**Kick-off: foldable camera quadcopter**

We sell cameras to hikers and travellers through our own shops and service desks. Customers want an aerial camera that lives in a day bag. We need a foldable camera quadcopter, 60,000 a year.

**Carrying**
- Folded, with propellers fitted: at most 190 x 120 x 65 mm.
- Ready to fly: at most 550 g.
- Opened and folded by hand, without tools. It must stay open at full power.

**Flying**
- 30 minutes of hover, on a hover budget of 62 W.
- Full thrust of at least twice its weight, for wind and braking.
- Holds its place by satellite outdoors, and senses its height over the ground when landing.
- Dry weather, 0 to 40 °C.

**Camera**
- Tilts in flight from at least 15 degrees above the horizon to straight down.
- Rotor vibration must not show in the picture.
- Records on a microSD card (11 x 15 x 1 mm) that the owner can change.

**Battery**
- Changed by hand in the field.
- Nominal 11.1 V, to suit our chargers.
- Allowed in airline cabins: under 100 Wh, and tested to UN 38.3.

**Service**
- The owner can replace a propeller with a small screwdriver.
- Our desks can replace a broken arm at the bench and keep the fuselage.

**Who makes it**
The maker is a consumer-electronics firm with its own tool room and assembly lines. In house and through regular suppliers it has machining, sheet metal, casting, plastics, rubber, powder metal, forging, springs, extrusion, printing, circuit boards, surface treatment, and catalogue motors and cells.

Please come back with a layout, the load cases behind it, and a plain list of what still has to be tested.

The designer's answer:

**1. What the brief means in newtons and watts**

At the 550 g limit each rotor lifts 1.35 N in hover. Twice the weight then needs 2.7 N a rotor, and that is the structural load for every arm. I aim for 480 g, or 1.18 N a rotor in hover. Thirty minutes at 62 W takes 31 Wh.

**2. Propeller size comes from the hover budget**

- The blades reach 77.8 mm from the rotor axis, a disc of 156 mm. Ideal hover power for four such discs is 24 W, which leaves room in 62 W for blade, motor and electronic losses.
- A 125 mm propeller would need 30 W ideal. At the same efficiency, hover drops to about 24 minutes.
- Arms 90 mm long, swept 34 degrees, put the rotors 221 mm apart across and 163 mm fore and aft. The discs clear each other by 7 mm.

**3. Folding into 120 mm of width**

- A fixed frame would be about 248 x 190 mm without propellers, so the arms must fold. They swing sideways through 125 degrees about upright pins, front arms backward and rear arms forward.
- Side by side at one level, the folded arms would add 11.5 mm a side and take the width from 107 to 130 mm. So the front arms sit 14.8 mm higher and fold above the rear ones.
- The rear motor cups are 21 mm tall against 9.6 in front. With low cups the folded rear blades would lie at the height of the front arms. As built, the planes of the front and rear blades lie 3.4 mm apart.
- A one-piece propeller lying along a folded front arm would stick out 61 mm behind the tail, so each rotor has two pivoting blades.

**4. A hinge that stays open by spring force**

- A follower with two lobes rides on a fixed cam. Each valley lies 6 degrees beyond a stop, so the spring pulls the arm onto that stop.
- The spring has 0.9 mm wire and a rate near 11 N/mm. It gives about 30 N at rest and 40 N at the crest. The cam's flanks rise 1.2 mm in 27 degrees (0.47 rad), so 30 N makes 30 x 1.2 / 0.47 = 76 N mm without friction. With the friction of the greased cam I estimate 0.12 N m to start folding.
- At full power the motor's reaction is 0.032 N m. The 2.5 degree lean of the rotor adds 2.7 x sin 2.5° x 0.09 = 0.011 N m. Both act toward folding, and even without friction the detent holds 1.8 times their sum.
- The lean earns its place: its side thrust adds to propeller drag when the aircraft yaws.
- The spring also seats the root on a 10.4 mm ring. With the arm's own weight, that holds up to about 2 N of thrust. Above it, the arm takes up 0.25 mm of play in the jaw.
- Cam and follower are hardened 420 stainless. At 240,000 of each a year, metal injection moulding suits their helical faces.

**5. Arms and the frames that carry them**

- The arm is an inverted channel, 11.5 x 10 mm with 1.3 mm walls, in PA6-GF30. Outside the root, 2.7 N x 70 mm over about 50 mm³ is 4 MPa. Flight hardly loads it, so stiffness and knocks set the size.
- A cover closes the channel over three phase wires, two lamp wires and the lamp board.
- Both shoulders of a pair are one moulding with a ribbed beam between them, on four screws. Arm loads cross the beam instead of bending the hull's flanks. The rear frame is the front one upside down: one mould, 120,000 a year.

**6. Rotors**

- Direct-drive outrunners at 1,400 rpm/V give 6.8 mN m an ampere. At the 4.8 A limit that is about 0.032 N m, for 2.7 N at 12,000 rpm.
- A 3 mm shaft runs in two 683 bearings, and a clip below takes the thrust.
- A blade of about 1.3 g, centred 40 mm out, pulls with 82 N at that speed. It bears on a 3.5 mm screw shoulder over 3.2 mm of root: 7 MPa. A bar over the roots supports the screws at their upper ends.
- A curved washer presses each root with about 2 N, so folded blades stay put.

**7. The battery is the rear roof**

- Three 2,800 mAh cells in series give 11.1 V and 31 Wh. Four motors at their limit draw 19.2 A; the cells are rated 28 A and the connector 25 A.
- A pack inside a closed fuselage would need a second skin above it, some 6 g and 2 mm of height. Instead the pack slides in from the tail, its rails under four hooks, and its lid is the outer surface.
- A sprung acetal latch drops two teeth into the bay floor. A thumb lifts it 2 mm.
- The lid leaves the cells about 9% of their height to swell at the tightest edge.

**8. Camera on one powered axis**

- A 6 mm planetary gear motor lies inside the housing, its shaft bonded into one cheek of the yoke. It gives 10 N mm. The whole 8 g camera, with its weight at the lens face 15 mm out, would need 1.2.
- Travel is 20 degrees up to 90 down, with a solid stop at 93.
- The flat cable rolls in a loop over the back of the housing, so it bends and never twists.
- Four hollow silicone balls carry the yoke. The mount must resonate well below the rotors' 132 Hz in hover.

**9. Heat, sensing and wiring**

- The video processor gives off 2.2 W into a finned sink above the belly vent. A 20 mm fan draws air through the nose slot.
- Two sonar transducers and an infrared ranger look down. The compass sits on a tongue of the satellite board in the nose, away from battery current.
- Arm wires pass round the hinge root in a braided sleeve. About 15 mm slides into a loop in the hull at each fold.

**10. How the pieces are made**

- Hull, nose cover, bay deck, battery case and camera shells: injection moulded PC-ABS. The inside wall corners of the first four are rounded.
- Arms, covers, frames, caps, feet, hub bars and blades: injection moulded PA6-GF30. Hand and cup height make all four arms different.
- Rotor cap: die cast, then its spigot turned and shaft hole reamed in one chucking.
- Motor base and flux ring: turned. Shaft: turned, hardened and ground.
- Heat sink: cut from an extrusion. Foot and cell pads: die cut. Dampers: moulded silicone.
- Bought: stators, magnets, bearings, hinge pins (DIN 5402 rollers), gear motor, camera module, cells, fan, connectors, screws.

**11. Order of assembly**

1. Build the motors, screw them into the arms, lay the wires and close the covers.
2. Put the roots in their frames; add pin, spring, follower and cam from the open side.
3. Fit sensors, boards, camera and fan into the hull, then the frames, and solder the arm wires.
4. Fit caps and feet, bay deck, battery plug and nose cover.
5. Solder the cells to their board outside the case, lower them in, add latch and spring, weld the lid.
6. Fit the blades by their marks and slide in the battery.

**12. Check against the brief**

| Target | Verdict |
|---|---|
| Folded size | Met: about 168 x 107 x 59 mm, within 190 x 120 x 65 |
| Mass | Not yet shown: 480 g is the aim, against 550; the weights of pieces, board components and wires must be summed |
| Opens by hand, stays open | Met by calculation: 0.076 N m without friction, against 0.043; by hand, 0.16 N m at the crest is 1.8 N at the motor |
| 30 minutes at 62 W | Missed in normal use: 31.1 Wh / 62 W is 30 minutes only with the pack run flat; a tenth kept for landing leaves 27 |
| Twice its weight | Open: 10.8 N / 4.7 N = 2.3, but 2.7 N a rotor is a design figure; the blades' thrust must be measured before release, on a low pack too |
| Position and ground sensing | To be tested |
| 0 to 40 °C, dry | To be tested, the processor first |
| Camera tilt | Met: 20 up for the 15 asked, 90 down |
| Vibration in the picture | To be tested |
| microSD | Met: slot in the left flank, 12.6 x 1.8 mm for a card of 11 x 1 |
| Battery by hand, 11.1 V | Met: the latch lifts 2 mm against some 3.5 N; 3 x 3.7 V = 11.1 V |
| Cabin rules | 31 Wh, under 100, met; UN 38.3 to be tested |
| Propeller change | Met: two screws a rotor. Safe fit missed: the wrong blade goes on too |
| Arm change | Met, but five wires must be unsoldered inside |
| 60,000 a year | Undecided: the structural parts are moulded, but cavities, cycle times and 1.2 million arm-wire joints a year on the motor boards alone have to be planned |

**Trade-offs I accept, except where I name a change**

The changes named here are not yet in the model: it still has the 2,800 mAh cells in their lower case, the present blades and motors, and no keys between blades and rotors.

- Hover time has no reserve. To keep a tenth for landing, the pack needs 31 / 0.9 = 34.4 Wh before release, so cells of at least 3,110 mAh in a case some 3 mm taller, for which the folded height has room. Cells and case add some 20 g, which would raise hover to 62 x (500 / 480)^1.5 = 66 W, so blades and motors must also lose 4 W less, to be proved in a hover test.
- Clockwise blades are marked with a ring, not keyed, so a wrong fit is possible. Such a rotor pushes down and can tip the aircraft over at take-off and cut people, so the blades must be keyed to their rotors before release. The key is still to be worked out: it must refuse the wrong blade either way up, since turning a blade over doesn't change its hand, and still let the right one fold. A step in the saddle alone won't do: even at the saddle's full height of 1.5 mm, 1.2 of the 2.7 mm of thread on the blade screws would still bite.
- The front arms must fold first, with their blades stowed.
- The camera corrects tilt only, not roll.
- Many boss and rib roots are still sharp. This I don't accept: they need the battery case's 0.4 mm radius before the moulds are cut.
- The sliding arm wires need a folding-life test.

**Still to be tested:** hover power and time, full thrust, position and ground sensing, 0 to 40 °C, vibration in the picture, UN 38.3, knocks on an open arm, folding life of the arm wires.

design.py (build123d, millimetres) builds the pieces and their assembly, and ends with product, the parts list, where each made piece names the folder of its shop programs. Its other words: bodies: what moves as one, the first standing still; joins: how the copies of a body hold; joints: a tree, each at 0 in the pose drawn; stops: copies that meet at the end of a range; followers: pushed along until they touch; springs: their two ends; cables: drawn only; order: each copy with the way it comes from, and how far; show: about six seconds of the product at work; yearly: how many are made in a year; spec: the ratings, loads, sizes and flows of such a product; drives: what moves each axis; tools: tool points with their payload; balances: it walks, flies, swims or balances. Part 1 of 3:

FILE: design.py
"""Foldable camera quadcopter: four folding arms with outrunner motors, a tilting nose camera and a slide-on battery."""
import functools
import math

from build123d import *


ADD, CUT, KEEP, APART = Mode.ADD, Mode.SUBTRACT, Mode.INTERSECT, Mode.PRIVATE
SIDES = (1, -1)
WALL, DRAFT, RIB_DRAFT, SHUT_OFF = 1.3, 1.0, 0.6, 3  # the last is the lean of edges at which steel shuts on steel
CORNER_R, ROOT_R = WALL / 2, 0.4  # inside corners of walls, and the roots of ribs and bosses
SCREW_D, PILOT_D, PILOT_L, CLEAR_D, BOSS_D = 1.7, 1.4, 4.6, 1.9, 3.6  # thread-forming shell screws

# Axes
HINGE_X, HINGE_Y = 36, 31
FRONT_Z, REAR_Z = 34.3, 19.5  # middle of the arm roots
ARM_L, ARM_SWEEP, FOLD = 90, 34, 125
PARK = (HINGE_X - ARM_L * math.sin(math.radians(FOLD - ARM_SWEEP - 90)), HINGE_Y - ARM_L)  # a folded rear motor
TILT_AT, TILT_UP, TILT_DOWN = (0.7, -77, 23), 20, 90
CANT = 2.5  # each rotor leans to the side to which its arm folds, so that its thrust adds to its drag in yaw
BAR_ANGLE = {"front left": 49, "front right": 133, "rear left": -48, "rear right": 52}

# Fuselage: half outlines run from the nose to the tail
SEAM_Z, DECK_Z, TOP_Z, SIDE_X, NOSE_Y = 45.5, 28, 59, 28.2, -91.2
NOSE_PLAN = [(0, -92.9, 200), (19.5, NOSE_Y), (27.3, -84), (30.1, -72)]
HULL_PLAN = NOSE_PLAN + [(30.1, -63), (SIDE_X, -55), (SIDE_X, 42.3), (31.4, 42.9), (28.1, 62), (22.4, 73), (19, 71.4)]
BELLY_X, BELLY_Z = 19.5, 4.6
BELLY = [(NOSE_Y, 38.6), (-78, 21.5), (-37, BELLY_Z), (2, BELLY_Z), (72, 12.4)]
CHINE_RISE = (1.23, 0.7, 0.7, 0.7)  # of the facet beside each stretch of the belly
DECK_FRONT, RAMP, TAIL_TIP_Y = -45, (-12, 4), 70
SCALLOP_D = 28.6
SCALLOP_WALL = 1.1  # leaves the mould's core more steel beside the camera's pocket and the front frame's bosses
POCKET_X, POCKET_Y, POCKET_R, CEILING_Z, LIP_Z = 17, (-89.4, -62.8), 4, 39.4, 37.6
VENT_Y, VENT_END, VENT_SLOTS, VENT_PITCH, VENT_W = (-36, -13), -3, 8, 3, 1.8
INTAKE_W, INTAKE_H = 32, 1.5
GATE_POST, GATE_POST_D = (-13.5, -72), 2.6  # the hull is gated on a post over the camera's pocket, whose top touches nothing
SENSOR_Z, SONAR_X, SONAR_Y, SONAR_D, SONAR_H, IR_D = 8.2, 11.6, 32.5, 9.8, 6, 6.4
RANGER_H, BARRIER_GAP, BARRIER = 1, 0.3, [(6.2, 1.1), (3.2, 1)]  # a wall parts the infrared ranger's emitter from its receiver: its width and thickness at the window and at the ranger
FRONT_FOOT, REAR_FOOT, PAD_T, PAD_R = (17, -36), (30.3, 35), 1, 1.3
ROOF = [(-97, 45), (-92.3, 48.3), (-84.5, 52.4), (-77, 55.2), (-66, 57.6), (-55, 58.6), (-40, TOP_Z), (-18, TOP_Z)]
ROOF_X, ROOF_FALL, ROOF_T = 20.5, 0.42, 1.3
HOOD_PLAN = NOSE_PLAN + [(30.1, -36.5), (21, -22.6), (20.9, -24.8)]
BUTTON_Y, BUTTON_TRAVEL, BUTTON_PLAY, PANEL_X, PANEL_DEPTH = -34.6, 0.3, 0.3, 12.5, 0.3
BUTTON_RIM = [(6.3, -6.8, 1.8), (9.7, 2.3, 1.8), (6.4, 6.8, 1.8)]
BUTTON_FACE = [(5.1, -4.4, 0.8), (8, 2.1, 0.8), (5.6, 5.4, 0.8)]
STRIP_Y, STRIP_W, STRIP_GROOVE = (-84.5, -66), 2.2, (-78.5, -66.8)
MARK_DEPTH, SOLE_HOLE = 0.2, 1.4  # of seams, marks and label fields; in each foot pad

# Battery and its bay
BAY_X, BAY_FRONT, FLOOR_Z = 21, -24.8, 25
HOOK_Y, HOOK_L, LEAD_IN = (-14, 52), 8, 3.5
PACK_STOP_X, PACK_STOP_H, PACK_STOP_PLAY, BLADE_ROOM = 16, 6, 0.1, 0.4  # two ribs stop the battery while the plug's blades still have room in their socket
LABEL_FIELDS = [(18.5, -22.5, 50.5, 1.5), (11.8, 52.5, 65.5, 0.5)]  # half width, from, to, corner
PACK_Y, PACK_X, PACK_Z, PACK_WALL, RAIL_H, RAIL_BEVEL = (-24.5, 75), 20.7, FLOOR_Z + 0.1, 1.0, 1.5, 0.3
PACK_ROOF = [(-30, TOP_Z), (-20, TOP_Z), (49, TOP_Z - 1.6), (80, 44.5)]
LATCH_X, LATCH_Y, LATCH_TRAVEL = 10.4, 68, 2
CELL, CELL_Y, TAB_X, VOLTS = (36, 68, 8.8), 18, 12, 11.1  # the lid leaves the stack 9% to swell at its rear edge and 14% or more elsewhere
TOP_PAD, TOP_PAD_Y, END_PAD = (28, 26, 5), 12, (15, 24, 3)  # soft foam round the cells
PLUG_Z, PLUG_W, PLUG_H, PLUG_FLANGE, PLUG_DROP, BLADE_PITCH = 41.5, 20, 6, (2, 2.8), 2.5, 3  # six-blade battery connector

# Boards and their screws
MAIN_Z, ESC_Z, GPS_Z, SONAR_BOARD_Z = 13.5, 18.6, 50.5, SENSOR_Z + 0.2 + SONAR_H
MAIN_T, ESC_T, GPS_T, THIN_T = 1.0, 1.2, 1.0, 0.8
MAIN_SCREWS, ESC_SCREWS, GPS_SCREWS, SONAR_SCREWS = [(12.2, -41), (14.5, 12)], [(22, -13.5), (22, 13.5)], [(12.2, -45), (12.2, -29.4)], [(6, 23)]
DECK_SCREWS, HOOD_SCREWS = [(17.5, 21.5), (18.4, 65.5)], [(13, -65)]
BAY_SCREW, BAY_SEAT_Y, LUG_FACE = (17, 41.8), -26.5, -27.8  # x and z; from the bay into a lug of the nose cover
DECK_SEAT_Z = FLOOR_Z - 1.6
FAN_AT, FAN_W, FAN_H, FAN_PITCH = (0, -49.5, 22), 20, 6, 16
SOC_Y, SOC_W, SOC_T, SINK_W, SINK_L, SINK_BASE, FIN_H, FINS = -23, 12, 1.2, 24, 22, 1.5, 4, 7
PATCH_Y, PATCH_W, PATCH_T, SWITCH_H, PLUNGER_H = -52.5, 18, 4, 1.3, 0.6
CARD_W, CARD_H = 12.6, 1.8  # microSD, 11 x 15 x 1

# Hinge: z = 0 in the middle of the root, the thick jaw toward +z, the stop wall toward -y
ROOT_H, JAW_GAP, THIN_JAW, THICK_JAW, CAP_H = 11, 11.4, 2.8, 3.5, 2
JAW_TOP, JAW_BOTTOM = JAW_GAP / 2 + THICK_JAW, -JAW_GAP / 2 - THIN_JAW
SHOULDER = [(28.3, -11), (43, -8.7, 3), (43.2, 9.2, 3), (28.3, 11.8)]
BACK_X, BACK_BOTTOM, WEB_T, FRAME_SCREWS = 26.2, -7.1, 1.5, [(21, -6.4), (19, -16.5)]
BEAM_BOTTOM, BEAM_END, GATE_BOSS = -3.9, 4.1, (0, -9.75)  # the ribs between the shoulders are as strong as an arm
BEAM_RIBS = [(-11, -8.5, [(19, 7), (24.4, BEAM_END)]), (-4.3, -2.1, [(18, 2.1), (19.5, BEAM_END)])]  # from y, to y, and the line of its crest
PIN_D, PIN_L, PIN_Z, PIN_PLAY = 3, 15.8, JAW_BOTTOM + 0.9, 0.2  # needle roller DIN 5402, which is never longer than its size
CAM_D, COLLAR_D, CAM_FACE, CAM_T, LOBE_H = 7.4, 8.9, 5, 0.9, 1.6
CAM_LIFT, CAM_RAMP, CAM_TIP, CAM_LEAD = 1.2, 27, 3, 6  # helical flanks of 40 degrees, which pull an arm home from 21 degrees off
KEYS, KEY_R, KEY_W, KEY_H = (50, 130), 4.4, 2, 3.6  # unevenly spaced, so that the follower can't go in a quarter turn off
EAR_R, EAR_ANGLE, EAR_T = 7, -58, 1
SPRING_OD, SPRING_WIRE, SPRING_FREE, SPRING_COILS = 6.4, 0.9, 10.3, 3.5  # 31 to 41 N: greased, an arm starts to fold at 0.12 N m and passes the crest at 0.16
CAM_STROKE = CAM_LIFT * (1 - CAM_LEAD / CAM_RAMP)
SPRING_SEAT = -ROOT_H / 2 + WALL
SPRING_L = CAM_FACE + CAM_STROKE - LOBE_H - CAM_T - SPRING_SEAT
KEY_ANGLE = EAR_ANGLE + ARM_SWEEP + 90 - FOLD / 2  # of the follower's lobes in the arm
STOP_FROM, STOP_TO, THRUST_D, THRUST_H = 3, 6, 10.4, 0.15  # where the open arm bears on its stop, along it; the ring on which its root turns, and on which the spring keeps it seated in flight

# Arm: z = 0 underneath, x along it, +y the side to which it folds
ARM_W, ARM_H, ARM_BEVEL, LUG_Y, COVER_T = 11.5, 10, (2.8, 1.6), 6.8, 1.0
CUP_D, CUP_H, CUP_SLOPE, CUP_SEAT, BLEND_H = 24.2, {"front": 9.6, "rear": 21}, 24, 2.5, 8.4
WINDOWS = [(0, 0, 6, 2, 5), (90, -2.1, 2.2, 3, 5.4), (-90, 2.1, 2.2, 3, 5.4)]  # the way it faces, offset, width, height, depth under the rim
OVAL_X, OVAL, SLIT_X, SLIT_W = 42, (11, 5), (49.5, 73.5), 1.3
LAMP_X, LAMP_L, LAMP_W, LAMP_Z, PEG_AT, NOTCH_X, NOTCH_Z = 55, 41, 6.6, 3.4, (18, -2.6), (6, 10.3), (2.8, 8.2)
GATE_POCKET = (0.7, 4.4)  # depth and width of the pocket in the root, under the jaw, which takes the stub of the cover's gate
FLAP_X, FLAP_Z, RING_MARK, RING_MARK_X = 19, (3.6, 7.4), (3, 1.8), 69  # the field beside the wire window; the ring on the clockwise arms and blades

# Motor: z = 0 on the cup's rim
BELL_D, BELL_Z, CROWN_Z, CROWN_TOP, CROWN_BEVEL, RING_BORE = 27, 2, 7.7, 10.2, 1.9, 25.2
SADDLE_TOP, POST_TOP, BAR_T, BAR_W, PIVOT_R, SHOULDER_D = 11.7, 15, 2, 6.2, 6.3, 3.5
BLADE_HEAD_D, WASHER_ROOM, WASHER_T, WASHER_H = 4.6, 0.35, 0.1, 0.6  # a curved washer presses each root with 2 N, and holds the folded blade with 2 N mm
BASE_D, BOLT_R, TUBE_D, TUBE_TOP, STEP_D = 17, 6.5, 8.6, 7.5, 10
SHAFT_D, SHAFT_Z, BEARING_D, BEARING_W, CLIP_T, GROOVE_D = 3, (-4.5, 16.6), 7, 3, 0.6, 2.3  # bearings 683, clip DIN 6799
STATOR_D, STATOR_Z, TEETH, POLES, AIR_GAP, COIL_OVER = 22, (2.4, 6.4), 12, 14, 0.25, 1.8
INNER_RING_D, SHIM_T = 4.3, 0.3  # the shim keeps the clip off the outer ring
SPIGOT_H, SPIGOT_PLAY, SPIGOT_STOCK = 0.9, 0.04, 0.3
BLADE_ROOT_D, BLADE_ROOT_T = 6, 3.2
# from the pivot, leading edge, trailing edge, pitch angle, thickness
BLADE = [(1.5, 2.2, -2.2, 0, 2.6), (5, 2.4, -2.4, 8, 2.3), (10, 3.3, -3.3, 17, 1.9), (18, 5.3, -5.7, 20, 1.5), (26, 6.9, -8.5, 18, 1.3),
         (34, 7.7, -8.5, 16, 1.2), (44, 7.6, -7.4, 14, 1.1), (55, 6.3, -6, 12, 1.1), (64, 4.6, -4.4, 10, 1), (71.5, 2.3, -2.5, 9, 1)]
BLADE_PIVOT_Y = -2.4  # the line about which the blade is twisted
BLADE_EDGE, CAMBER = 0.3, 0.03
AEROFOIL = [(0, 0), (0.04, 0.6), (0.35, 1), (0.7, 0.86), (0.92, 0.64), (1, 0)]  # along the chord, and the share of the thickness over that of the edges; full up to the last millimetre so that it fills
BLADE_SWING = 125

# Camera: origin on the tilt axis, the lens toward -y
BARREL_R, BARREL_X, BARREL_BEVEL, BARREL_FLAT, CAMERA_WALL = 10.5, 10.2, 2, 9.2, 1.25
SNOUT_D, SNOUT_Y, RING_D, RING_BORE_D, LENS_Y, RING_BEVELS = 12.8, 12.4, 13.4, 9.4, 15, (0.8, 0.4)
CHEEK_R, CHEEK_IN, CHEEK_OUT, CHEEK_SEAM, YOKE_Z, DISC_D = 10, 10.6, (13.5, -15.3), 4.2, 12, 11
TRUNNION_D, SERVO_D, SERVO_X, SERVO_SHAFT, CAMERA_SCREWS = 5.4, 6, (-11.6, 7.3), 2, [(-5, 6.2), (5, -6.2)]  # a catalogue gearmotor of 6 x 19
DAMPERS, DAMPER_HOLE, DAMPER_D, DAMPER_WALL = [(x, y) for x in (-7, 6) for y in (-6, 6)], 3.6, 7, 0.5
TILT_LUG_R, TILT_LUG_L, TILT_LUG_T, TILT_RIB_T, TILT_OVERRUN = (5.2, 7.6), 2, 1.8, 1, 3  # a lug on the housing meets a rib in the drive cheek before the flat cable is taut
FLEX_X, FLEX_W, FLEX_TAIL, FLEX_T = 0.8, 7.6, 12.5, 0.12  # 24 ways, at 0.3 in the loop and 0.5 at the socket


def polar(r, angle):
    return r * math.cos(math.radians(angle)), r * math.sin(math.radians(angle))


def both(points):
    """These places and their mirror images across x = 0."""
    return [(s * p[0], *p[1:]) for p in points for s in SIDES]


def whole(half):
    """A symmetric outline from its +x half."""
    return list(half) + [(-p[0], *p[1:]) for p in half[::-1] if p[0]]


def rect(x0, x1, y0, y1, r=0):
    return [(x0, y0, r), (x1, y0, r), (x1, y1, r), (x0, y1, r)]


def handed(points, side):
    return [(side * p[0], *p[1:]) for p in points]


def outline(points, inset=0.0):
    """A face from corners (x, y) or (x, y, radius), drawn in by inset."""
    at = [Vector(p[0], p[1]) for p in points]
    sense = math.copysign(1, sum(a.cross(b).Z for a, b in zip(at, at[1:] + at[:1])))
    if sense < 0:
        return outline(points[::-1], inset)
    corners = []
    for k, p in enumerate(points):
        before, after = (at[k] - at[k - 1]).normalized(), (at[(k + 1) % len(at)] - at[k]).normalized()
        turn = math.atan2(before.cross(after).Z, before.dot(after))
        inward = Vector(-before.Y - after.Y, before.X + after.X).normalized()
        corner = at[k] + inward * (inset / math.cos(turn / 2))
        r = max(p[2] - math.copysign(1, turn) * inset, 0.2) if len(p) > 2 and p[2] else 0
        reach, crown = r * math.tan(abs(turn) / 2), math.copysign(r / math.cos(turn / 2) - r, turn)
        corners.append([corner - before * reach, corner + inward * crown, corner + after * reach] if r else [corner])
    edges = []
    for this, following in zip(corners, corners[1:] + corners[:1]):
        edges += [Edge.make_three_point_arc(*this)] if len(this) > 1 else []
        edges.append(Edge.make_line(this[-1], following[0]))
    return Face(Wire(edges))


def pad(points, z0, z1, draft=0.0, mode=ADD, on=Plane.XY, inset=0.0):
    """An outline extruded from z0 to z1 of a plane; it narrows by the draft on its way."""
    first = on.offset(z0) * outline(points, inset)
    if not draft:
        return extrude(first, abs(z1 - z0), dir=on.z_dir * math.copysign(1, z1 - z0), mode=mode)
    return loft([first, on.offset(z1) * outline(points, inset + abs(z1 - z0) * math.tan(math.radians(draft)))], ruled=True, mode=mode)


def rounds(places, d, z0, z1, draft=0.0, mode=ADD, on=Plane.XY):
    """Round bosses or holes of diameter d at z0, which narrow by the draft toward z1."""
    h, way = abs(z1 - z0), on.z_dir * math.copysign(1, z1 - z0)
    seats = [Plane(on.from_local_coords((p[0], p[1], z0)), z_dir=way) for p in places]
    solids = [Solid.make_cone(d / 2, d / 2 - h * math.tan(math.radians(draft)), h, s) if draft else Solid.make_cylinder(d / 2, h, s) for s in seats]
    return solids if mode is APART else add(solids, mode=mode)


def turned(profile, mode=ADD, about=Axis.Z, on=Plane.XZ):
    return revolve(on * outline(profile), about, mode=mode)


def across(profile, half=60, mode=ADD):
    """A side profile (y, z) extruded across the body."""
    return pad(profile, -half, half, mode=mode, on=Plane.YZ)


def below(line, drop=0.0):
    """The side profile of all that lies under a line of (y, z)."""
    return [(y, z - drop) for y, z in line] + [(line[-1][0], -10), (line[0][0], -10)]


def corners(body, inside=False, least=10):
    """The edges at which a body's faces turn by so many degrees or more: its outside corners, or its inside ones."""
    sides = {}
    for face in body.faces():
        for edge in face.edges():
            sides.setdefault(edge, []).append((face.normal_at(edge @ 0.5), edge % 0.5))
    turns = {edge: (met[0][0].get_angle(met[1][0]), met[0][0].cross(met[1][0]).dot(met[0][1]) < 0) for edge, met in sides.items() if len(met) == 2}
    return ShapeList(edge for edge, (angle, hollow) in turns.items() if angle >= least and hollow == inside)


def lying_on(*bodies):
    """A filter for the edges that lie on these bodies."""
    return lambda edge: min(body.distance_to(edge @ 0.5) for body in bodies) < 0.01


ORIGIN = [(0, 0)]


# ---------------------------------------------------------------- fuselage
def belly_plane(k, side, wall):
    """Stretch k of the belly, or the facet at one side of it; it faces outward."""
    (y0, z0), (y1, z1) = BELLY[k:k + 2]
    out = Vector(side * CHINE_RISE[k], (z1 - z0) / (y1 - y0), -1).normalized()
    return Plane(Vector(side * BELLY_X, y0, z0) - out * wall, z_dir=out)


def hull_facets(wall, top):
    with BuildPart() as body:
        pad(whole(HULL_PLAN), top, 0, DRAFT, inset=wall - (top - SEAM_Z) * math.tan(math.radians(DRAFT)))
        for k in range(len(CHINE_RISE)):
            for side in (0, *SIDES):
                split(bisect_by=belly_plane(k, side, wall), keep=Keep.BOTTOM)
    return body.part


def scallops(wall):
    return rounds(both([PARK]), SCALLOP_D + 2 * wall, 50, 0, -RIB_DRAFT, APART)


def recess(plan, depth, draft, wall):
    """A recess in the belly, with rounded corners at its ceiling."""
    with BuildPart() as body:
        pad(plan, depth + wall, 0, -draft, inset=-wall)
        fillet(body.faces().sort_by(Axis.Z)[-1].edges(), CORNER_R)
    return body.part


POCKET_PLAN, FIELD_PLAN, FIELD_DRAFT = rect(-POCKET_X, POCKET_X, *POCKET_Y, POCKET_R), whole([(15.5, 2.5, 1), (18.3, 7, 1), (18.3, 42, 1)]), 8


def recesses(wall):
    """The camera's pocket and the field of the sonar."""
    return [recess(POCKET_PLAN, CEILING_Z, RIB_DRAFT, wall), recess(FIELD_PLAN, SENSOR_Z, FIELD_DRAFT, wall)]


def front_feet(wall):
    x, y = FRONT_FOOT
    sole, root = rect(x - 2.6, x + 2.6, y - 3.6, y + 4, 1.5), rect(x - 3.7, x + 3.7, y - 8.5, y + 23, 1.5)
    return [loft([Plane.XY.offset(z) * outline(handed(o, side), wall) for o, z in ((sole, PAD_T + wall), (root, 11 + wall))], ruled=True, mode=APART) for side in SIDES]


@functools.cache
def hull_body(wall=0.0, top=SEAM_Z):
    """The faceted hull, or a body that lies a wall inside it."""
    with BuildPart() as body:
        add(hull_facets(wall, top))
        add(scallops(wall) + recesses(wall), mode=CUT)
        add(front_feet(wall))
    return body.part


def pocket_tower():
    """The camera's pocket as it stands inside the hull, with the round at its foot."""
    with BuildPart() as air:
        pad(POCKET_PLAN, 70, 0, inset=-5)
        for k in (0, 1):
            split(bisect_by=belly_plane(k, 0, WALL), keep=Keep.BOTTOM)
        fillet(corners(air.part).filter_by(Axis.X).filter_by_position(Axis.Y, BELLY[1][0] - 2, BELLY[1][0] + 2), WALL)
        tower = pad(POCKET_PLAN, SEAM_Z, 0, -RIB_DRAFT, APART, inset=(SEAM_Z - CEILING_Z - WALL) * math.tan(math.radians(RIB_DRAFT)) - WALL)
        add(tower, mode=CUT)
        fillet(corners(air.part).filter_by(lying_on(tower)), CORNER_R)
    with BuildPart() as body:
        pad(POCKET_PLAN, CEILING_Z + WALL, 0, inset=-4)
        add(air.part, mode=CUT)
    return body.part


def hull_room():
    """The room in the hull, with all its corners rounded."""
    top, knee = SEAM_Z + 2, BELLY[3][0]
    with BuildPart() as room:
        add(hull_facets(WALL, top))
        fillet([edge for edge in corners(room.part, least=1) if abs(edge.center().Y - knee) < 0.3 and edge.length > 1], 10)
        for hollows, radius in (([], WALL), (scallops(SCALLOP_WALL), CORNER_R), ([pad(FIELD_PLAN, SENSOR_Z + WALL, 0, -FIELD_DRAFT, APART, inset=-WALL)], CORNER_R)):
            if hollows:
                add(hollows, mode=CUT)
            fillet(corners(room.part, least=3).filter_by_position(Axis.Z, 0, top - 0.1), radius)
        add(pocket_tower(), mode=CUT)
        add(front_feet(WALL))
    return room.part


def rim_line(drop=0.0):
    """The top of the bay deck in side view, or a line that lies drop under it."""
    lean = drop * math.tan(math.atan2(SEAM_Z - DECK_Z, RAMP[1] - RAMP[0]) / 2)
    return [(DECK_FRONT, SEAM_Z - drop), (RAMP[0] - lean, SEAM_Z - drop), (RAMP[1] - lean, DECK_Z - drop), (90, DECK_Z - drop)]


HULL_RIM = [(-110, SEAM_Z), (DECK_FRONT, SEAM_Z)] + rim_line(WALL)
FRAME_SEATS = [(x, aft * (HINGE_Y - y), z - WEB_T / 2) for aft, z in ((-1, FRONT_Z), (1, REAR_Z)) for x, y in FRAME_SCREWS]
FAN_SCREWS = [(FAN_PITCH / 2, FAN_AT[1] - FAN_PITCH / 2)]
DAMPER_PLACES = [(TILT_AT[0] + x, TILT_AT[1] + y) for x, y in DAMPERS]
FLEX_SLOT = rect(TILT_AT[0] + FLEX_X - FLEX_TAIL / 2 - 0.4, TILT_AT[0] + FLEX_X + FLEX_TAIL / 2 + 0.4, POCKET_Y[1] - 1.7, POCKET_Y[1] - 0.1, 0.5)
CARD_Z = MAIN_Z + MAIN_T + 0.9
CARD_EDGE = [(CARD_W / 2, CARD_H / 2, 0.5), (3.4, CARD_H / 2), (2.4, CARD_H / 2 + 1, 0.5)]  # with a notch for the fingernail
CARD_SLOT = whole([(y, CARD_Z - z, *r) for y, z, *r in CARD_EDGE[::-1]] + [(y, CARD_Z + z, *r) for y, z, *r in CARD_EDGE])


def frame_notches():
    """Where the hinge frames pass through the hull's wall: outline and floor."""
    y0, y1 = SHOULDER[0][1] - 0.1, SHOULDER[3][1] + 0.1
    notches = [(rect(BACK_X - 0.1, 50, y0 - HINGE_Y, y1 - HINGE_Y), FRONT_Z + BACK_BOTTOM - 0.1), (rect(BACK_X - 0.1, 50, HINGE_Y - y1, HINGE_Y - y0), REAR_Z - JAW_TOP - 0.3)]
    return [(handed(notch, side), z) for notch, z in notches for side in SIDES]


def tail_relief():
    """Room in the hull's tail for the round under the deck's rim."""
    return pad(whole([(BAY_X + WALL, DECK_Z - WALL - CORNER_R), (BAY_X + WALL + 2 * CORNER_R, DECK_Z - WALL + CORNER_R)]), -60, -TAIL_TIP_Y, mode=APART, on=Plane.XZ)


def make_hull():
    posts = [(MAIN_SCREWS, MAIN_Z), (ESC_SCREWS, ESC_Z), (SONAR_SCREWS, SONAR_BOARD_Z), (DECK_SCREWS, DECK_SEAT_Z - 1), (FAN_SCREWS, FAN_AT[2]), *(([p], p[2]) for p in FRAME_SEATS)]
    sonars = both([(SONAR_X, SONAR_Y)])
    with BuildPart() as inner:  # bosses, collars and ribs
        for places, top in posts:
            rounds(both(places), BOSS_D, top, 0, -DRAFT)
        for x, y, top in both(FRAME_SEATS + [(*p, ESC_Z) for p in ESC_SCREWS] + [(*DECK_SCREWS[1], DECK_SEAT_Z - 1)]):
            pad(rect(x, math.copysign(32, x), y - WALL / 2, y + WALL / 2), min(top - 4, 26) if abs(y) > HINGE_Y else 12.5, 0, -RIB_DRAFT)
        for x, y in both(FAN_SCREWS):
            pad(rect(x - 0.8, x + 0.8, y - 3.4, y), FAN_AT[2] - 0.5, 0, -RIB_DRAFT)
        rounds(sonars, SONAR_D + 2.6, SENSOR_Z + 4, SENSOR_Z, -DRAFT)
        for side in SIDES:  # sills of the rear notches
            pad(handed(rect(BACK_X - 0.1 - WALL, BACK_X + 1, HINGE_Y - SHOULDER[3][1], HINGE_Y - SHOULDER[0][1]), side), REAR_Z - 4.2, 0, -RIB_DRAFT)
        add(hull_body(WALL / 2, SEAM_Z + 1), mode=KEEP)
    with BuildPart() as hull:
        add(hull_body())
        add(hull_room(), mode=CUT)
        across(below(HULL_RIM), mode=KEEP)
        add([bay_body(WALL), *tail_tips(), tail_relief()], mode=CUT)
        add(inner.part)
        rounds([GATE_POST], GATE_POST_D, SEAM_Z, CEILING_Z + WALL / 2, -DRAFT)
        pad(rect(POCKET_R - POCKET_X, POCKET_X - POCKET_R, NOSE_Y - 3, POCKET_Y[0] + 2), LIP_Z, 30, -DRAFT, CUT)  # blunts the lip ahead of the camera
        for places, top in posts:
            rounds(both(places), PILOT_D, top, top - PILOT_L, DRAFT, CUT)
        for notch, z in frame_notches():
            pad(notch, z, 50, -RIB_DRAFT, CUT)
        pad(rect(-INTAKE_W / 2, INTAKE_W / 2, SEAM_Z - INTAKE_H, SEAM_Z + 3, 1.2), 88, 96, mode=CUT, on=Plane.XZ)
        for side in SIDES:  # the grooves that frame the vent
            pad(handed(rect(12.4, 13.2, VENT_Y[0], VENT_END), side), BELLY_Z - 1, BELLY_Z + 0.3, mode=CUT)
        for (y0, y1), depth in (((VENT_Y[1], VENT_END), 0.4), (VENT_Y, WALL + 0.1)):
            with Locations((0, (y0 + y1) / 2, BELLY_Z)), GridLocations(VENT_PITCH, 0, VENT_SLOTS, 1):
                Box(VENT_W, y1 - y0, 2 * depth, mode=CUT)
        rounds(sonars, SONAR_D + 2.6, SENSOR_Z + 0.6, SENSOR_Z - 0.4, 15)
        rounds(sonars, SONAR_D + 0.15, SENSOR_Z - 1, SENSOR_Z + 5, -RIB_DRAFT, CUT)
        rounds([(0, SONAR_Y)], IR_D - 1.4, SENSOR_Z - 1, SENSOR_Z + 3, mode=CUT)
        rounds([(0, SONAR_Y)], IR_D + 0.1, SENSOR_Z - 1, SENSOR_Z + 0.5, mode=CUT)
        rounds([(0, SONAR_Y)], IR_D + 1.6, SENSOR_Z + 0.6, SENSOR_Z + 1.7)
        rounds([(0, SONAR_Y)], IR_D - 1.4, SENSOR_Z, SENSOR_Z + 3, mode=CUT)
        ends = zip((SENSOR_Z + 0.5, SONAR_BOARD_Z - RANGER_H - BARRIER_GAP), BARRIER)
        loft([Plane.XY.offset(z) * outline(rect(-w / 2, w / 2, SONAR_Y - t / 2, SONAR_Y + t / 2)) for z, (w, t) in ends], ruled=True)
        rounds(DAMPER_PLACES, DAMPER_HOLE, CEILING_Z - 1, CEILING_Z + 2, mode=CUT)
        rounds(DAMPER_PLACES, DAMPER_HOLE + 0.8, CEILING_Z - 0.1, CEILING_Z + 0.4, 45, CUT)
        rounds(both(HOOD_SCREWS), CLEAR_D, CEILING_Z - 1, CEILING_Z + 2, mode=CUT)
        pad(FLEX_SLOT, CEILING_Z - CORNER_R, CEILING_Z + 2, mode=CUT)
        pad(CARD_SLOT, 25.5, 30, mode=CUT, on=Plane.YZ)
    return hull.part


@functools.cache
def roof_body(drop=0.0):
    """All that lies under the crown of the nose cover and its two sloping facets."""
    with BuildSketch(Plane.YZ) as side:
        with BuildLine():
            crown = Spline([(y, z - drop) for y, z in ROOF])
            Polyline(crown @ 1, (ROOF[-1][0], 10), (ROOF[0][0], 10), crown @ 0)
        make_face()
    face = side.sketch.face()
    with BuildPart() as body:
        extrude(face, 36, both=True)
        for s in SIDES:
            extrude(face.moved(Pos(s * ROOF_X, 0, 0)), 70, dir=(s, 0, -ROOF_FALL), both=True, mode=KEEP)
    return body.part


def hood_room(wall):
    """The plan of the room under the nose cover, as a body."""
    with BuildPart() as room:
        pad(whole(NOSE_PLAN + [(30.1, -62), (BAY_X, PARK[1]), (BAY_X, BAY_FRONT)]), SEAM_Z - 3, 62, DRAFT, inset=wall - 3 * math.tan(math.radians(DRAFT)))
        rounds(both([PARK]), SCALLOP_D - 0.1 + 2 * wall, SEAM_Z - 4, 63, -1.5 * DRAFT, CUT)
    return room.part


def stowage():
    """Room at the sides of the nose cover for the folded motors and blades."""
    lanes = [pad(handed(rect(BAY_X - 0.1, 40, PARK[1], -15), side), SEAM_Z - 1, 62, RIB_DRAFT, APART) for side in SIDES]
    return rounds(both([PARK]), SCALLOP_D + 0.4, SEAM_Z - 1, 62, SHUT_OFF, APART) + lanes


def under_roof(room):
    """What the roof leaves of a room, with its corners rounded."""
    with BuildPart() as hollow:
        add(room)
        add(roof_body(ROOF_T), mode=KEEP)
        fillet(corners(hollow.part).filter_by_position(Axis.Z, SEAM_Z - 0.9, TOP_Z), CORNER_R)
    return hollow.part


def button_outline(half):
    return [(x, BUTTON_Y + y, r) for x, y, r in whole(half)]


def strip_outline(grow=0.0):
    return rect(-STRIP_W / 2 - grow, STRIP_W / 2 + grow, STRIP_Y[0] - grow, STRIP_Y[1] + grow, STRIP_W / 2 + grow - 0.1)


def lug_holes(reach=1):
    return rounds(both([BAY_SCREW]), PILOT_D, -LUG_FACE - reach, PILOT_L + 0.5 - LUG_FACE, mode=APART, on=Plane.XZ)


def make_hood():
    posts = [(HOOD_SCREWS, CEILING_Z + WALL), (GPS_SCREWS, GPS_Z + GPS_T)]
    with BuildPart() as inner:  # bosses, and a lip that enters the hull
        for places, z in posts:
            rounds(both(places), BOSS_D, z, 60, -DRAFT)
        for x, z in both([BAY_SCREW]):
            pad(rect(x - BOSS_D / 2, x + BOSS_D / 2, LUG_FACE - PILOT_L, LUG_FACE, 0.8), z - 2.1, 60, -RIB_DRAFT)
            pad(rect(x, math.copysign(BAY_X - 0.7, x), LUG_FACE - 2.6, LUG_FACE - 1.4), SEAM_Z + 0.5, 60, -RIB_DRAFT)
        pad(rect(1 - PLUG_W / 2, PLUG_W / 2 - 1, BAY_FRONT - 1.2, BAY_FRONT - 0.2), PLUG_Z + PLUG_H / 2 + 0.05, SEAM_Z + 0.3)  # keeps the battery plug down
        for side in SIDES:
            pad(handed([(20.1, -88.55), (25.5, -83.57), (24.8, -82.8), (19.4, -87.78)], side), SEAM_Z - 1.5, 60, -RIB_DRAFT)
            pad(handed([(20.6, -89.2), (26.05, -84.2), (25.2, -83.3), (19.8, -88.3)], side), SEAM_Z + 0.2, 60)
        add(roof_body(ROOF_T / 2), mode=KEEP)
    with BuildPart() as panel:
        pad(whole([(8.2, BUTTON_Y - 8.2, 2), (PANEL_X + 0.8, BAY_FRONT + 3)]), 50, 62)
        add(roof_body(PANEL_DEPTH), mode=CUT)
    with BuildPart() as hood:
        pad(whole(HOOD_PLAN), SEAM_Z, 62, DRAFT)
        add(roof_body(), mode=KEEP)
        add([under_roof(room) for room in (hood_room(WALL), *stowage())], mode=CUT)
        with BuildPart(mode=CUT):  # the round under the eaves ends with the wall
            for side in SIDES:
                pad(handed(rect(BAY_X - 0.1, 40, BAY_FRONT - 0.4, -15), side), SEAM_Z - 1, 62, RIB_DRAFT)
            add(roof_body(ROOF_T), mode=KEEP)
        add(inner.part)
        for places, z in posts:
            rounds(both(places), PILOT_D, z, z + PILOT_L, DRAFT, CUT)
        add(lug_holes(), mode=CUT)
        add(panel.part, mode=CUT)
        pad(button_outline(BUTTON_RIM), 55, 62, mode=CUT, inset=-0.05)
        pad(strip_outline(0.05), 48, 62, mode=CUT)
        pad(rect(-INTAKE_W / 2, INTAKE_W / 2, SEAM_Z - 3, SEAM_Z + 0.7, 1.2), 88, 96, mode=CUT, on=Plane.XZ)
    return hood.part


def make_light_strip():
    with BuildPart() as flange:
        pad(strip_outline(1.2), 45, 62)
        add(roof_body(ROOF_T), mode=KEEP)
    with BuildPart() as groove:
        pad(rect(-0.4, 0.4, *STRIP_GROOVE, 0.3), 45, 62)
        add(roof_body(MARK_DEPTH), mode=CUT)
    with BuildPart() as strip:
        pad(strip_outline(), 45, 62)
        add(roof_body(), mode=KEEP)
        add(flange.part)
        add(roof_body(ROOF_T + 1.15), mode=CUT)
        add(groove.part, mode=CUT)
    return strip.part


RING_Z = TOP_Z - ROOF_T - 1.3


def make_button_ring():
    with BuildPart() as ring:
        pad(button_outline(BUTTON_RIM), RING_Z, TOP_Z - 0.1)
        pad(button_outline(BUTTON_RIM), RING_Z, TOP_Z - ROOF_T - 0.05, inset=-1.1)
        pad(button_outline(BUTTON_FACE), 50, 60, mode=CUT, inset=-0.2)
    return ring.part


SWITCH_TOP, BUTTON_FLANGE = GPS_Z + GPS_T + SWITCH_H + PLUNGER_H, RING_Z - BUTTON_PLAY


def make_button():
    """It lies on the switch's plunger, with play under its ring, so that no tolerance holds the switch down."""
    with BuildPart() as button:
        pad(button_outline(BUTTON_FACE), BUTTON_FLANGE, TOP_Z - 0.1)
        pad(button_outline(BUTTON_FACE), BUTTON_FLANGE - 1, BUTTON_FLANGE, inset=-1)
        pad(button_outline(BUTTON_FACE), BUTTON_FLANGE - 1, TOP_Z - 1.2, mode=CUT, inset=1.1)
        rounds([(0, BUTTON_Y)], 1.8, SWITCH_TOP, TOP_Z - 1, -DRAFT)
    return button.part


def bay_body(wall):
    """The battery channel, or with a wall the outside of its tub."""
    return pad(rect(-BAY_X, BAY_X, BAY_FRONT, 95), FLOOR_Z - wall, 50, -RIB_DRAFT, APART, inset=-wall)


def bay_room():
    """The channel, with the corners at its floor and its front rounded."""
    with BuildPart() as room:
        add(bay_body(0))
        fillet(corners(room.part).filter_by_position(Axis.Z, 0, SEAM_Z).filter_by_position(Axis.Y, 2 * BAY_FRONT, PACK_Y[1]), CORNER_R)
    return room.part


def tail_tips():
    """The two corners of the tail beside the channel, which belong to the deck."""
    return [pad(handed(rect(BAY_X, 50, TAIL_TIP_Y, 95), side), FLOOR_Z - WALL, DECK_Z, -SHUT_OFF, APART) for side in SIDES]


def hook_windows():
    return [handed(rect(BAY_X - 1.4, BAY_X + 0.03, y - HOOK_L / 2 - 0.3, y + HOOK_L / 2 + 0.3), side) for y in HOOK_Y for side in SIDES]


def bay_screw_wells(reach=3):
    """They sink the heads under the front wall of the bay."""
    places = both([BAY_SCREW])
    return rounds(places, 3.5, -BAY_SEAT_Y, -BAY_SEAT_Y - reach, mode=APART, on=Plane.XZ) + rounds(places, CLEAR_D, -BAY_SEAT_Y, -LUG_FACE, mode=APART, on=Plane.XZ)


def make_deck():
    screws, latches, under = both(DECK_SCREWS), both([(LATCH_X, LATCH_Y)]), PACK_Z + RAIL_H + 0.2
    with BuildPart() as hooks:  # a ramp under each leads the battery's rail down
        for y in HOOK_Y:
            for side in SIDES:
                pad(handed([(BAY_X + 0.5, y - HOOK_L / 2), (BAY_X - 1, y - HOOK_L / 2), (BAY_X - 1, y + HOOK_L / 2 - 1), (BAY_X + 0.5, y + HOOK_L / 2)], side), under, DECK_Z)
            across([(y + HOOK_L / 2 - LEAD_IN, under), (y + HOOK_L / 2, under), (y + HOOK_L / 2, DECK_Z - 0.5)], mode=CUT)
    with BuildPart() as deck:
        across(rim_line() + rim_line(WALL)[::-1])
        add(bay_body(WALL))
        across(below(rim_line()), mode=KEEP)
        fillet(corners(deck.part, inside=True).filter_by(lambda edge: abs(edge.center().X) > BAY_X), CORNER_R)  # under the rim
        add(tail_tips())
        for side in SIDES:  # horns at the tail
            loft([Plane.XY.offset(z) * outline(handed(o, side)) for z, o in ((DECK_Z - 0.5, rect(BAY_X - 1, 27, 62, 75)), (DECK_Z + 2.5, rect(BAY_X - 1, 22.3, 70.5, 75)))], ruled=True)
        pad(whole(HULL_PLAN), SEAM_Z, 0, DRAFT, KEEP)
        add(bay_room(), mode=CUT)
        ear, face = BAY_SCREW[0] - 2.8, LUG_FACE + 0.07
        pad(whole([(BAY_X - 1.6, -50), (BAY_X - 1.6, face), (ear, face), (ear, BAY_FRONT - WALL - 0.3)]), SEAM_Z - 2, SEAM_Z + 1, mode=CUT)
        for side in SIDES:  # seats of the screws of the nose cover
            pad(handed(rect(ear, ear + 5.6, face, BAY_FRONT - 1), side), SEAM_Z, BAY_SCREW[1] - 2.8, RIB_DRAFT)
        add(bay_screw_wells(), mode=CUT)
        x, y = PLUG_W / 2 + 0.2, BAY_FRONT - PLUG_FLANGE[1] - 0.1
        channel = [(x, y), (x + PLUG_FLANGE[0], y), (x + PLUG_FLANGE[0], BAY_FRONT - 1), (x + PLUG_FLANGE[0] + WALL, BAY_FRONT - 1), (x + PLUG_FLANGE[0] + WALL, y - WALL), (x, y - WALL)]
        for side in SIDES:  # they hold the plug's flange against the push of the battery
            pad(handed(channel, side), PLUG_Z - PLUG_H / 2 + PLUG_DROP, PLUG_Z - PLUG_H / 2, RIB_DRAFT)
        for half, y0, y1, r in LABEL_FIELDS:
            pad(rect(-half, half, y0, y1, r), FLOOR_Z - MARK_DEPTH, FLOOR_Z + 1, mode=CUT)
        rounds(screws, 5.4, FLOOR_Z - 0.6, DECK_SEAT_Z - 1)
        rounds(screws, 3.5, DECK_SEAT_Z, FLOOR_Z + 0.5, mode=CUT)
        rounds(screws, CLEAR_D, DECK_SEAT_Z - 2, FLOOR_Z, mode=CUT)
        for x, y in latches:
            pad(rect(x - 2.3, x + 2.3, y - 1.6, y + 1.4), FLOOR_Z - 2, FLOOR_Z + 1, mode=CUT)
        for window in hook_windows():
            pad(window, FLOOR_Z - 2, FLOOR_Z + CORNER_R + 0.1, mode=CUT)
        add(hooks.part)
        stop = PACK_Y[0] - PACK_PROUD + (PACK_TOP - FLOOR_Z) * math.tan(math.radians(PACK_DRAFT)) - PACK_STOP_PLAY
        for side in SIDES:  # the battery's stops lean as its front does
            pad(handed(rect(PACK_STOP_X - WALL / 2, PACK_STOP_X + WALL / 2, BAY_FRONT - WALL / 2, stop), side), FLOOR_Z, FLOOR_Z + PACK_STOP_H, PACK_DRAFT)
        pad([(-PLUG_W / 2 - 0.05, PLUG_Z - PLUG_H / 2), (PLUG_W / 2 + 0.05, PLUG_Z - PLUG_H / 2), (PLUG_W / 2 + 0.15, 47), (-PLUG_W / 2 - 0.15, 47)], 23, 28, mode=CUT, on=Plane.XZ)
    return deck.part


def make_foot_pad(length):
    with BuildPart() as foot:
        pad(rect(-2.3, 2.3, -length / 2, length / 2, PAD_R), 0, PAD_T)
        rounds(ORIGIN, SOLE_HOLE, 0, PAD_T, mode=CUT)
    return foot.part


def make_front_pad():
    return make_foot_pad(6.6)


def make_rear_pad():
    return make_foot_pad(10.6)


# ---------------------------------------------------------------- hinges
def in_hinge(u, v):
    """A place on the open arm, in the plan of the +x shoulder."""
    c, s = polar(1, -ARM_SWEEP)
    return HINGE_X + u * c - v * s, u * s + v * c


EARS = [(HINGE_X + x, y) for x, y in (polar(EAR_R, EAR_ANGLE), polar(EAR_R, EAR_ANGLE + 180))]
CABLE_PORT = rect(2.2, NOTCH_X[1], -3.1, 3.1, 1)  # the wire window of the folded arm opens straight into it
CLEVIS_X = 28.6
FRAME_CORE = [(27.4, -9.7, 0.6), (33.6, -9, 0.6), (27.4, -4.6, 0.6)]  # hollows the foot of the stop wall
STOP_X = HINGE_X - ARM_W / 2 / math.cos(math.radians(FOLD - ARM_SWEEP - 90)) - 0.2


def clevis_room(side):
    """The slot in which an arm's root turns. Its slanted side is the stop of the open arm, and a ledge that of the folded one."""
    stop = [in_hinge(0, -ARM_W / 2 - 0.45), in_hinge(STOP_FROM, -ARM_W / 2), in_hinge(STOP_TO, -ARM_W / 2)]
    plan = [(CLEVIS_X, -3.2), (CLEVIS_X + 2.2, -4.2), *stop, (stop[-1][0] + 0.2, -14), (60, -14), (60, 14), (STOP_X, 14), (STOP_X, 9.6), (CLEVIS_X, 9.5)]
    lean = math.tan(math.radians(RIB_DRAFT))
    with BuildPart() as room:
        pad(handed(plan, side), -8, 8)
        pad(handed([(x, s * (JAW_GAP / 2 + (x - HINGE_X) * lean)) for x, s in ((20, -1), (61, -1), (61, 1), (20, 1))], side), -15, 15, mode=KEEP, on=Plane.XZ)
        pad(CABLE_PORT, side * (BACK_X - 0.01), side * (STOP_X + 0.5), on=Plane.YZ)
    return room.part


def beam():
    """Two deep ribs on a web. An arm at each end reaches to a second screw, so that the thrust doesn't rock the frame."""
    end, (x, y), outer = BACK_X + 0.5, FRAME_SCREWS[1], BEAM_RIBS[0][0]
    with BuildPart() as bridge:
        pad(rect(-end, end, outer + 0.5, BEAM_RIBS[1][1] - 0.5), -WEB_T / 2, WEB_T / 2)
        for y0, y1, crest in BEAM_RIBS:
            with BuildPart():
                for z in (BEAM_BOTTOM, JAW_TOP):
                    pad(rect(-end, end, y0, y1), 0, z, RIB_DRAFT)
                pad(whole([*crest, (end + 1, BEAM_END), (end + 1, JAW_BOTTOM)]), -20, 20, mode=KEEP, on=Plane.XZ)
        for side in SIDES:
            pad(handed([(x - 3, y - 2.2), (x + 1.4, y - 2.2), (x + 3, y - 0.4), (x + 3, outer + 0.5), (x - 3, outer + 0.5)], side), -WEB_T / 2, WEB_T / 2)
            for edge, reach in ((x - 3.4, 2.4), (x + 2.2, 0.7)):  # the outer one stops short of the hull's scallop
                for z in (-2.4, 2.4):
                    pad(handed(rect(edge, edge + 1.2, y - reach, outer + 0.5), side), 0, z, RIB_DRAFT)
    return bridge.part


def make_hinge_frame():
    """Both shoulders of a pair of arms, and the beam between them. The rear one is the same piece upside down."""
    y0, y1 = SHOULDER[0][1], SHOULDER[3][1]
    hinges = both([(HINGE_X, 0)])
    with BuildPart() as frame:
        for side in SIDES:
            for z in (JAW_TOP, JAW_BOTTOM):
                pad(handed(SHOULDER, side), 0, z, RIB_DRAFT)
            for z in (JAW_TOP, BACK_BOTTOM):
                pad(handed(rect(BACK_X, SHOULDER[0][0] + 0.2, y0, y1), side), 0, z, RIB_DRAFT)
        add(beam())
        rounds([GATE_BOSS], 2.1, JAW_TOP, 5, -RIB_DRAFT)
        for side in SIDES:
            add(clevis_room(side), mode=CUT)
            pad(handed(FRAME_CORE, side), JAW_TOP, BACK_BOTTOM + WALL, DRAFT, CUT)
        rounds(hinges, COLLAR_D + 0.06, 0, JAW_TOP, -RIB_DRAFT / 4, CUT)
        rounds(hinges, COLLAR_D + 0.7, JAW_TOP, JAW_TOP - 0.4, 45, CUT)
        rounds(hinges, PIN_D + 0.04, 0, PIN_Z, mode=CUT)
        rounds(both(EARS), 1.3, JAW_TOP, 0.5 * JAW_GAP - 0.2, mode=CUT)
        rounds(both(FRAME_SCREWS), CLEAR_D, -2, 2, mode=CUT)
    return frame.part


def ear_outline(grow=0.0):
    """The flange of the detent cam, with its ears along x."""
    with BuildSketch() as flange:
        Circle(COLLAR_D / 2 + 0.6 + grow)
        SlotCenterToCenter(2 * EAR_R, 3.9 + 2 * grow)
    return flange.sketch

def lobes(height, angle, z):
    """Two opposite wedges with helical flanks: valleys in the cam, lobes on the follower. They reach a little under z."""
    def section(at, rise):
        half = CAM_TIP + (height - rise) * CAM_RAMP / CAM_LIFT
        return Plane.XY.offset(z + rise) * outline([polar(1.5, at - half), polar(7, at - half), polar(7, at + half), polar(1.5, at + half)])
    return [loft([section(at, height - (height + 0.1) * k / 5) for k in range(6)], mode=APART) for at in (angle, angle + 180)]


def make_detent_cam():
    """Fixed in the thick jaw by its ears. Each valley lies a little past a stop, so that the spring pulls the arm onto it. Cam, keys and pin are greased."""
    collar = CAM_FACE + CAM_LIFT + 0.1
    with BuildPart() as cam:
        rounds(ORIGIN, CAM_D, CAM_FACE, JAW_TOP)
        rounds(ORIGIN, PIN_D + 1.4, CAM_FACE, collar + 0.1, mode=CUT)
        for s in SIDES:
            add(lobes(CAM_LIFT, 90 + s * (FOLD / 2 + CAM_LEAD), CAM_FACE), mode=CUT)
        turned([(CAM_D / 2 - 0.5, collar), (COLLAR_D / 2 - 0.3, collar), (COLLAR_D / 2, collar + 0.3), (COLLAR_D / 2, JAW_TOP), (CAM_D / 2 - 0.5, JAW_TOP)])
        extrude(Plane.XY.offset(JAW_TOP) * ear_outline(), EAR_T)
        rounds(ORIGIN, PIN_D + 0.06, CAM_FACE, PIN_Z + PIN_L + PIN_PLAY, mode=CUT)
        rounds(both([(EAR_R, 0)]), 1.8, JAW_TOP, JAW_TOP + EAR_T, mode=CUT)
        rounds(both([(EAR_R, 0)]), 3, JAW_TOP + EAR_T, JAW_TOP + EAR_T - 0.6, 45, CUT)
    return cam.part


def make_detent_follower():
    """Its lobes lie along x. Four long keys reach down round the spring; they pass the bore of the jaw, so that it goes in after the arm."""
    with BuildPart() as follower:
        add(lobes(LOBE_H, 0, CAM_T))
        turned(rect(PIN_D / 2 + 0.9, CAM_D / 2, CAM_T, 4), KEEP)
        rounds(ORIGIN, CAM_D, 0, CAM_T)
        with BuildPart():
            for angle in KEYS:
                pad(rect(-KEY_R + 0.05, KEY_R - 0.05, -KEY_W / 2, KEY_W / 2, 0.2), CAM_T, CAM_T - KEY_H, RIB_DRAFT / 2, on=Plane.XY.rotated((0, 0, angle)))
            rounds(ORIGIN, SPRING_OD + 0.15, 0, -KEY_H, -RIB_DRAFT, CUT)
        rounds(ORIGIN, PIN_D + 0.1, 0, 4, mode=CUT)
    return follower.part


def tube(outside, bore, length):
    with BuildPart() as piece:
        Cylinder(outside / 2, length, align=(Align.CENTER, Align.CENTER, Align.MIN))
        Hole(bore / 2)
    return piece.part


def make_detent_spring():
    return tube(SPRING_OD, SPRING_OD - 2 * SPRING_WIRE, SPRING_L)


def ear_room(depth):
    return extrude(Location((HINGE_X, 0, JAW_TOP), (0, 0, EAR_ANGLE)) * ear_outline(0.12), depth, mode=APART)


def mirrored(piece, about=Plane.YZ):
    with BuildPart() as other:
        mirror(piece, about)
    return other.part


@functools.cache
def make_left_cap():
    with BuildPart() as cap:
        pad(SHOULDER, JAW_TOP, JAW_TOP + CAP_H, DRAFT, inset=0.1)
        chamfer(cap.faces().sort_by(Axis.Z)[-1].edges().filter_by(lambda e: e.center().X > SHOULDER[0][0] + 1), 0.5)
        pad(SHOULDER, JAW_TOP, JAW_TOP + EAR_T + 0.1, mode=CUT, inset=1.05)
    return cap.part


def make_right_cap():
    return mirrored(make_left_cap())


FOOT_TOP, FOOT_PLATE = REAR_Z - PAD_T, JAW_TOP + 2.7


@functools.cache
def make_left_foot():
    """The cap of a rear shoulder, with the leg on it; it stands upside down, as its frame does."""
    x, y = REAR_FOOT[0], HINGE_Y - REAR_FOOT[1]
    leg = [(JAW_TOP, rect(x - 5.2, x + 4.2, -10.3, 10.6, 1.5)), (FOOT_TOP, rect(x - 2.7, x + 2.7, y - 5.7, y + 5.7, 1.5))]
    with BuildPart() as blend:
        pad([(x, FOOT_PLATE - 0.5), (x + 9, FOOT_PLATE - 0.5), (x + 9, FOOT_PLATE), (x + 3.9, FOOT_PLATE, 4), (x + 2.5, FOOT_TOP - 1), (x, FOOT_TOP - 1)], -12, 12, on=Plane.XZ)
        across([(-9.2, JAW_TOP), (9.6, JAW_TOP), (y + 4.4, FOOT_TOP), (y - 4.6, FOOT_TOP)], mode=KEEP)
    with BuildPart() as foot:
        pad(SHOULDER, JAW_TOP, FOOT_PLATE, DRAFT, inset=0.1)
        loft([Plane.XY.offset(z) * outline(o) for z, o in leg], ruled=True)
        add(blend.part)
        loft([Plane.XY.offset(z) * outline(o, WALL) for z, o in (leg[0], (FOOT_TOP - WALL, leg[1][1]))], ruled=True, mode=CUT)
        add(ear_room(EAR_T), mode=CUT)
        rounds(EARS[:1], CLEAR_D, JAW_TOP, FOOT_TOP, mode=CUT)
        rounds(EARS[:1], 3.3, JAW_TOP + 2 * EAR_T, FOOT_TOP, -DRAFT, CUT)
    return foot.part


def make_right_foot():
    return mirrored(make_left_foot())


# ---------------------------------------------------------------- arms
BASE_HOLES = [polar(BOLT_R, a) for a in (0, 120, 240)]
CUP = [(ARM_L, 0)]
SLOPE_X, UNDER_FLOOR = ARM_L - CUP_D / 2, -CUP_SEAT - WALL
BOLT_HOLE, WELL_D = 2.4, 4.6  # M2, and its head


def motor_seat(end, hand=1):
    """Where a motor stands in its arm. It leans about the rim of its crown."""
    return Pos(ARM_L, 0, CUP_H[end] + CROWN_Z) * Rot(-hand * CANT, 0, 0) * Pos(0, 0, -CROWN_Z)


def on_seat(end, places, z):
    """Places of the motor at its height z, in the arm's plan."""
    return [tuple((motor_seat(end) * Pos(x, y, z)).position)[:2] for x, y in places]


def over_seat(end, z, mode):
    """All that lies over the motor's height z, round the cup."""
    return rounds(ORIGIN, CUP_D + 3, z, z + 25, mode=mode, on=Plane(motor_seat(end)))


def underside(end, lift=0.0):
    """Side profile (x, z) of all that lies above an arm's underside, or above a face lift higher."""
    rise = math.tan(math.radians(CUP_SLOPE)) * (end == "rear")
    knee = SLOPE_X - lift * math.tan(math.atan(rise) / 2)
    return [(-30, lift), *([(knee, lift)] if rise else []), (130, lift + (130 - knee) * rise), (130, 60), (-30, 60)]


def beam_plan(start):
    """Plan of the beam from x = start, with its blend into the cup."""
    half = [(SLOPE_X - 0.9, ARM_W / 2, 6), (SLOPE_X + 5.5, 9.6)]
    return [(start, -ARM_W / 2), *[(x, -y, *r) for x, y, *r in half], *half[::-1], (start, ARM_W / 2)]


def beam_section(wall=0.0):
    half, lean, r = ARM_W / 2, (ARM_H - ARM_BEVEL[1]) * math.tan(math.radians(DRAFT)), wall + CORNER_R if wall else 0
    return outline(whole([(half + 0.05, -2.86), (half - lean, ARM_H - ARM_BEVEL[1], r), (half - ARM_BEVEL[0], ARM_H, r)]), wall)


def arm_room(end, wall=WALL):
    """The channel in the beam and the room under the motor's floor."""
    with BuildPart() as room:
        rounds(CUP, CUP_D - 2 * wall, -1, CUP_H[end], DRAFT)
        over_seat(end, -CUP_SEAT - wall, CUT)
        fillet(room.faces().sort_by(Axis.Z)[-1].edges(), CORNER_R)
        extrude(Plane.YZ.offset(NOTCH_X[0]) * beam_section(wall), SLOPE_X - 5 - NOTCH_X[0], dir=(1, 0, 0))
        pad(beam_plan(SLOPE_X - 8), -1, min(BLEND_H, CUP_H[end] - CUP_SEAT) - wall, DRAFT, inset=wall - 0.02)
        if end == "front":
            pad(rect(SLOPE_X - 8, SLOPE_X + 3.2, -3.2, 3.2), -1, CUP_H[end] - CUP_SEAT + 1.5 - wall, DRAFT)  # headroom for the phase wires
    return room.part


def wire_window(reach=ARM_W):
    """Where the wires leave the root. The wall runs on under it, so that the arm stays strong against its stop."""
    return pad(rect(*NOTCH_X, *NOTCH_Z, 1), 2 - ARM_W / 2, -reach, mode=APART, on=Plane.XZ)


def wire_flap(reach=ARM_W):
    """The sunk field in the wall beside that window."""
    return pad(rect(NOTCH_X[1] - 1, FLAP_X, *FLAP_Z, 0.4), MARK_DEPTH + 0.1 - ARM_W / 2, -reach, mode=APART, on=Plane.XZ)


def ring_mark(on, z0, z1, mode):
    with BuildSketch(on.offset(z0)) as ring:
        Circle(RING_MARK[0] / 2)
        Circle(RING_MARK[1] / 2, mode=CUT)
    return extrude(ring.sketch, z1 - z0, mode=mode)


def cup_windows(end, reach=CUP_D):
    """The air windows in the wall of a cup."""
    return [pad(rect(offset - w / 2, offset + w / 2, -h / 2, h / 2, 0.5), CUP_D / 2 - 2.5, reach, mode=APART,
                on=Plane((ARM_L, 0, CUP_H[end] - depth), x_dir=(*polar(1, angle + 90), 0), z_dir=(*polar(1, angle), 0))) for angle, offset, w, h, depth in WINDOWS]
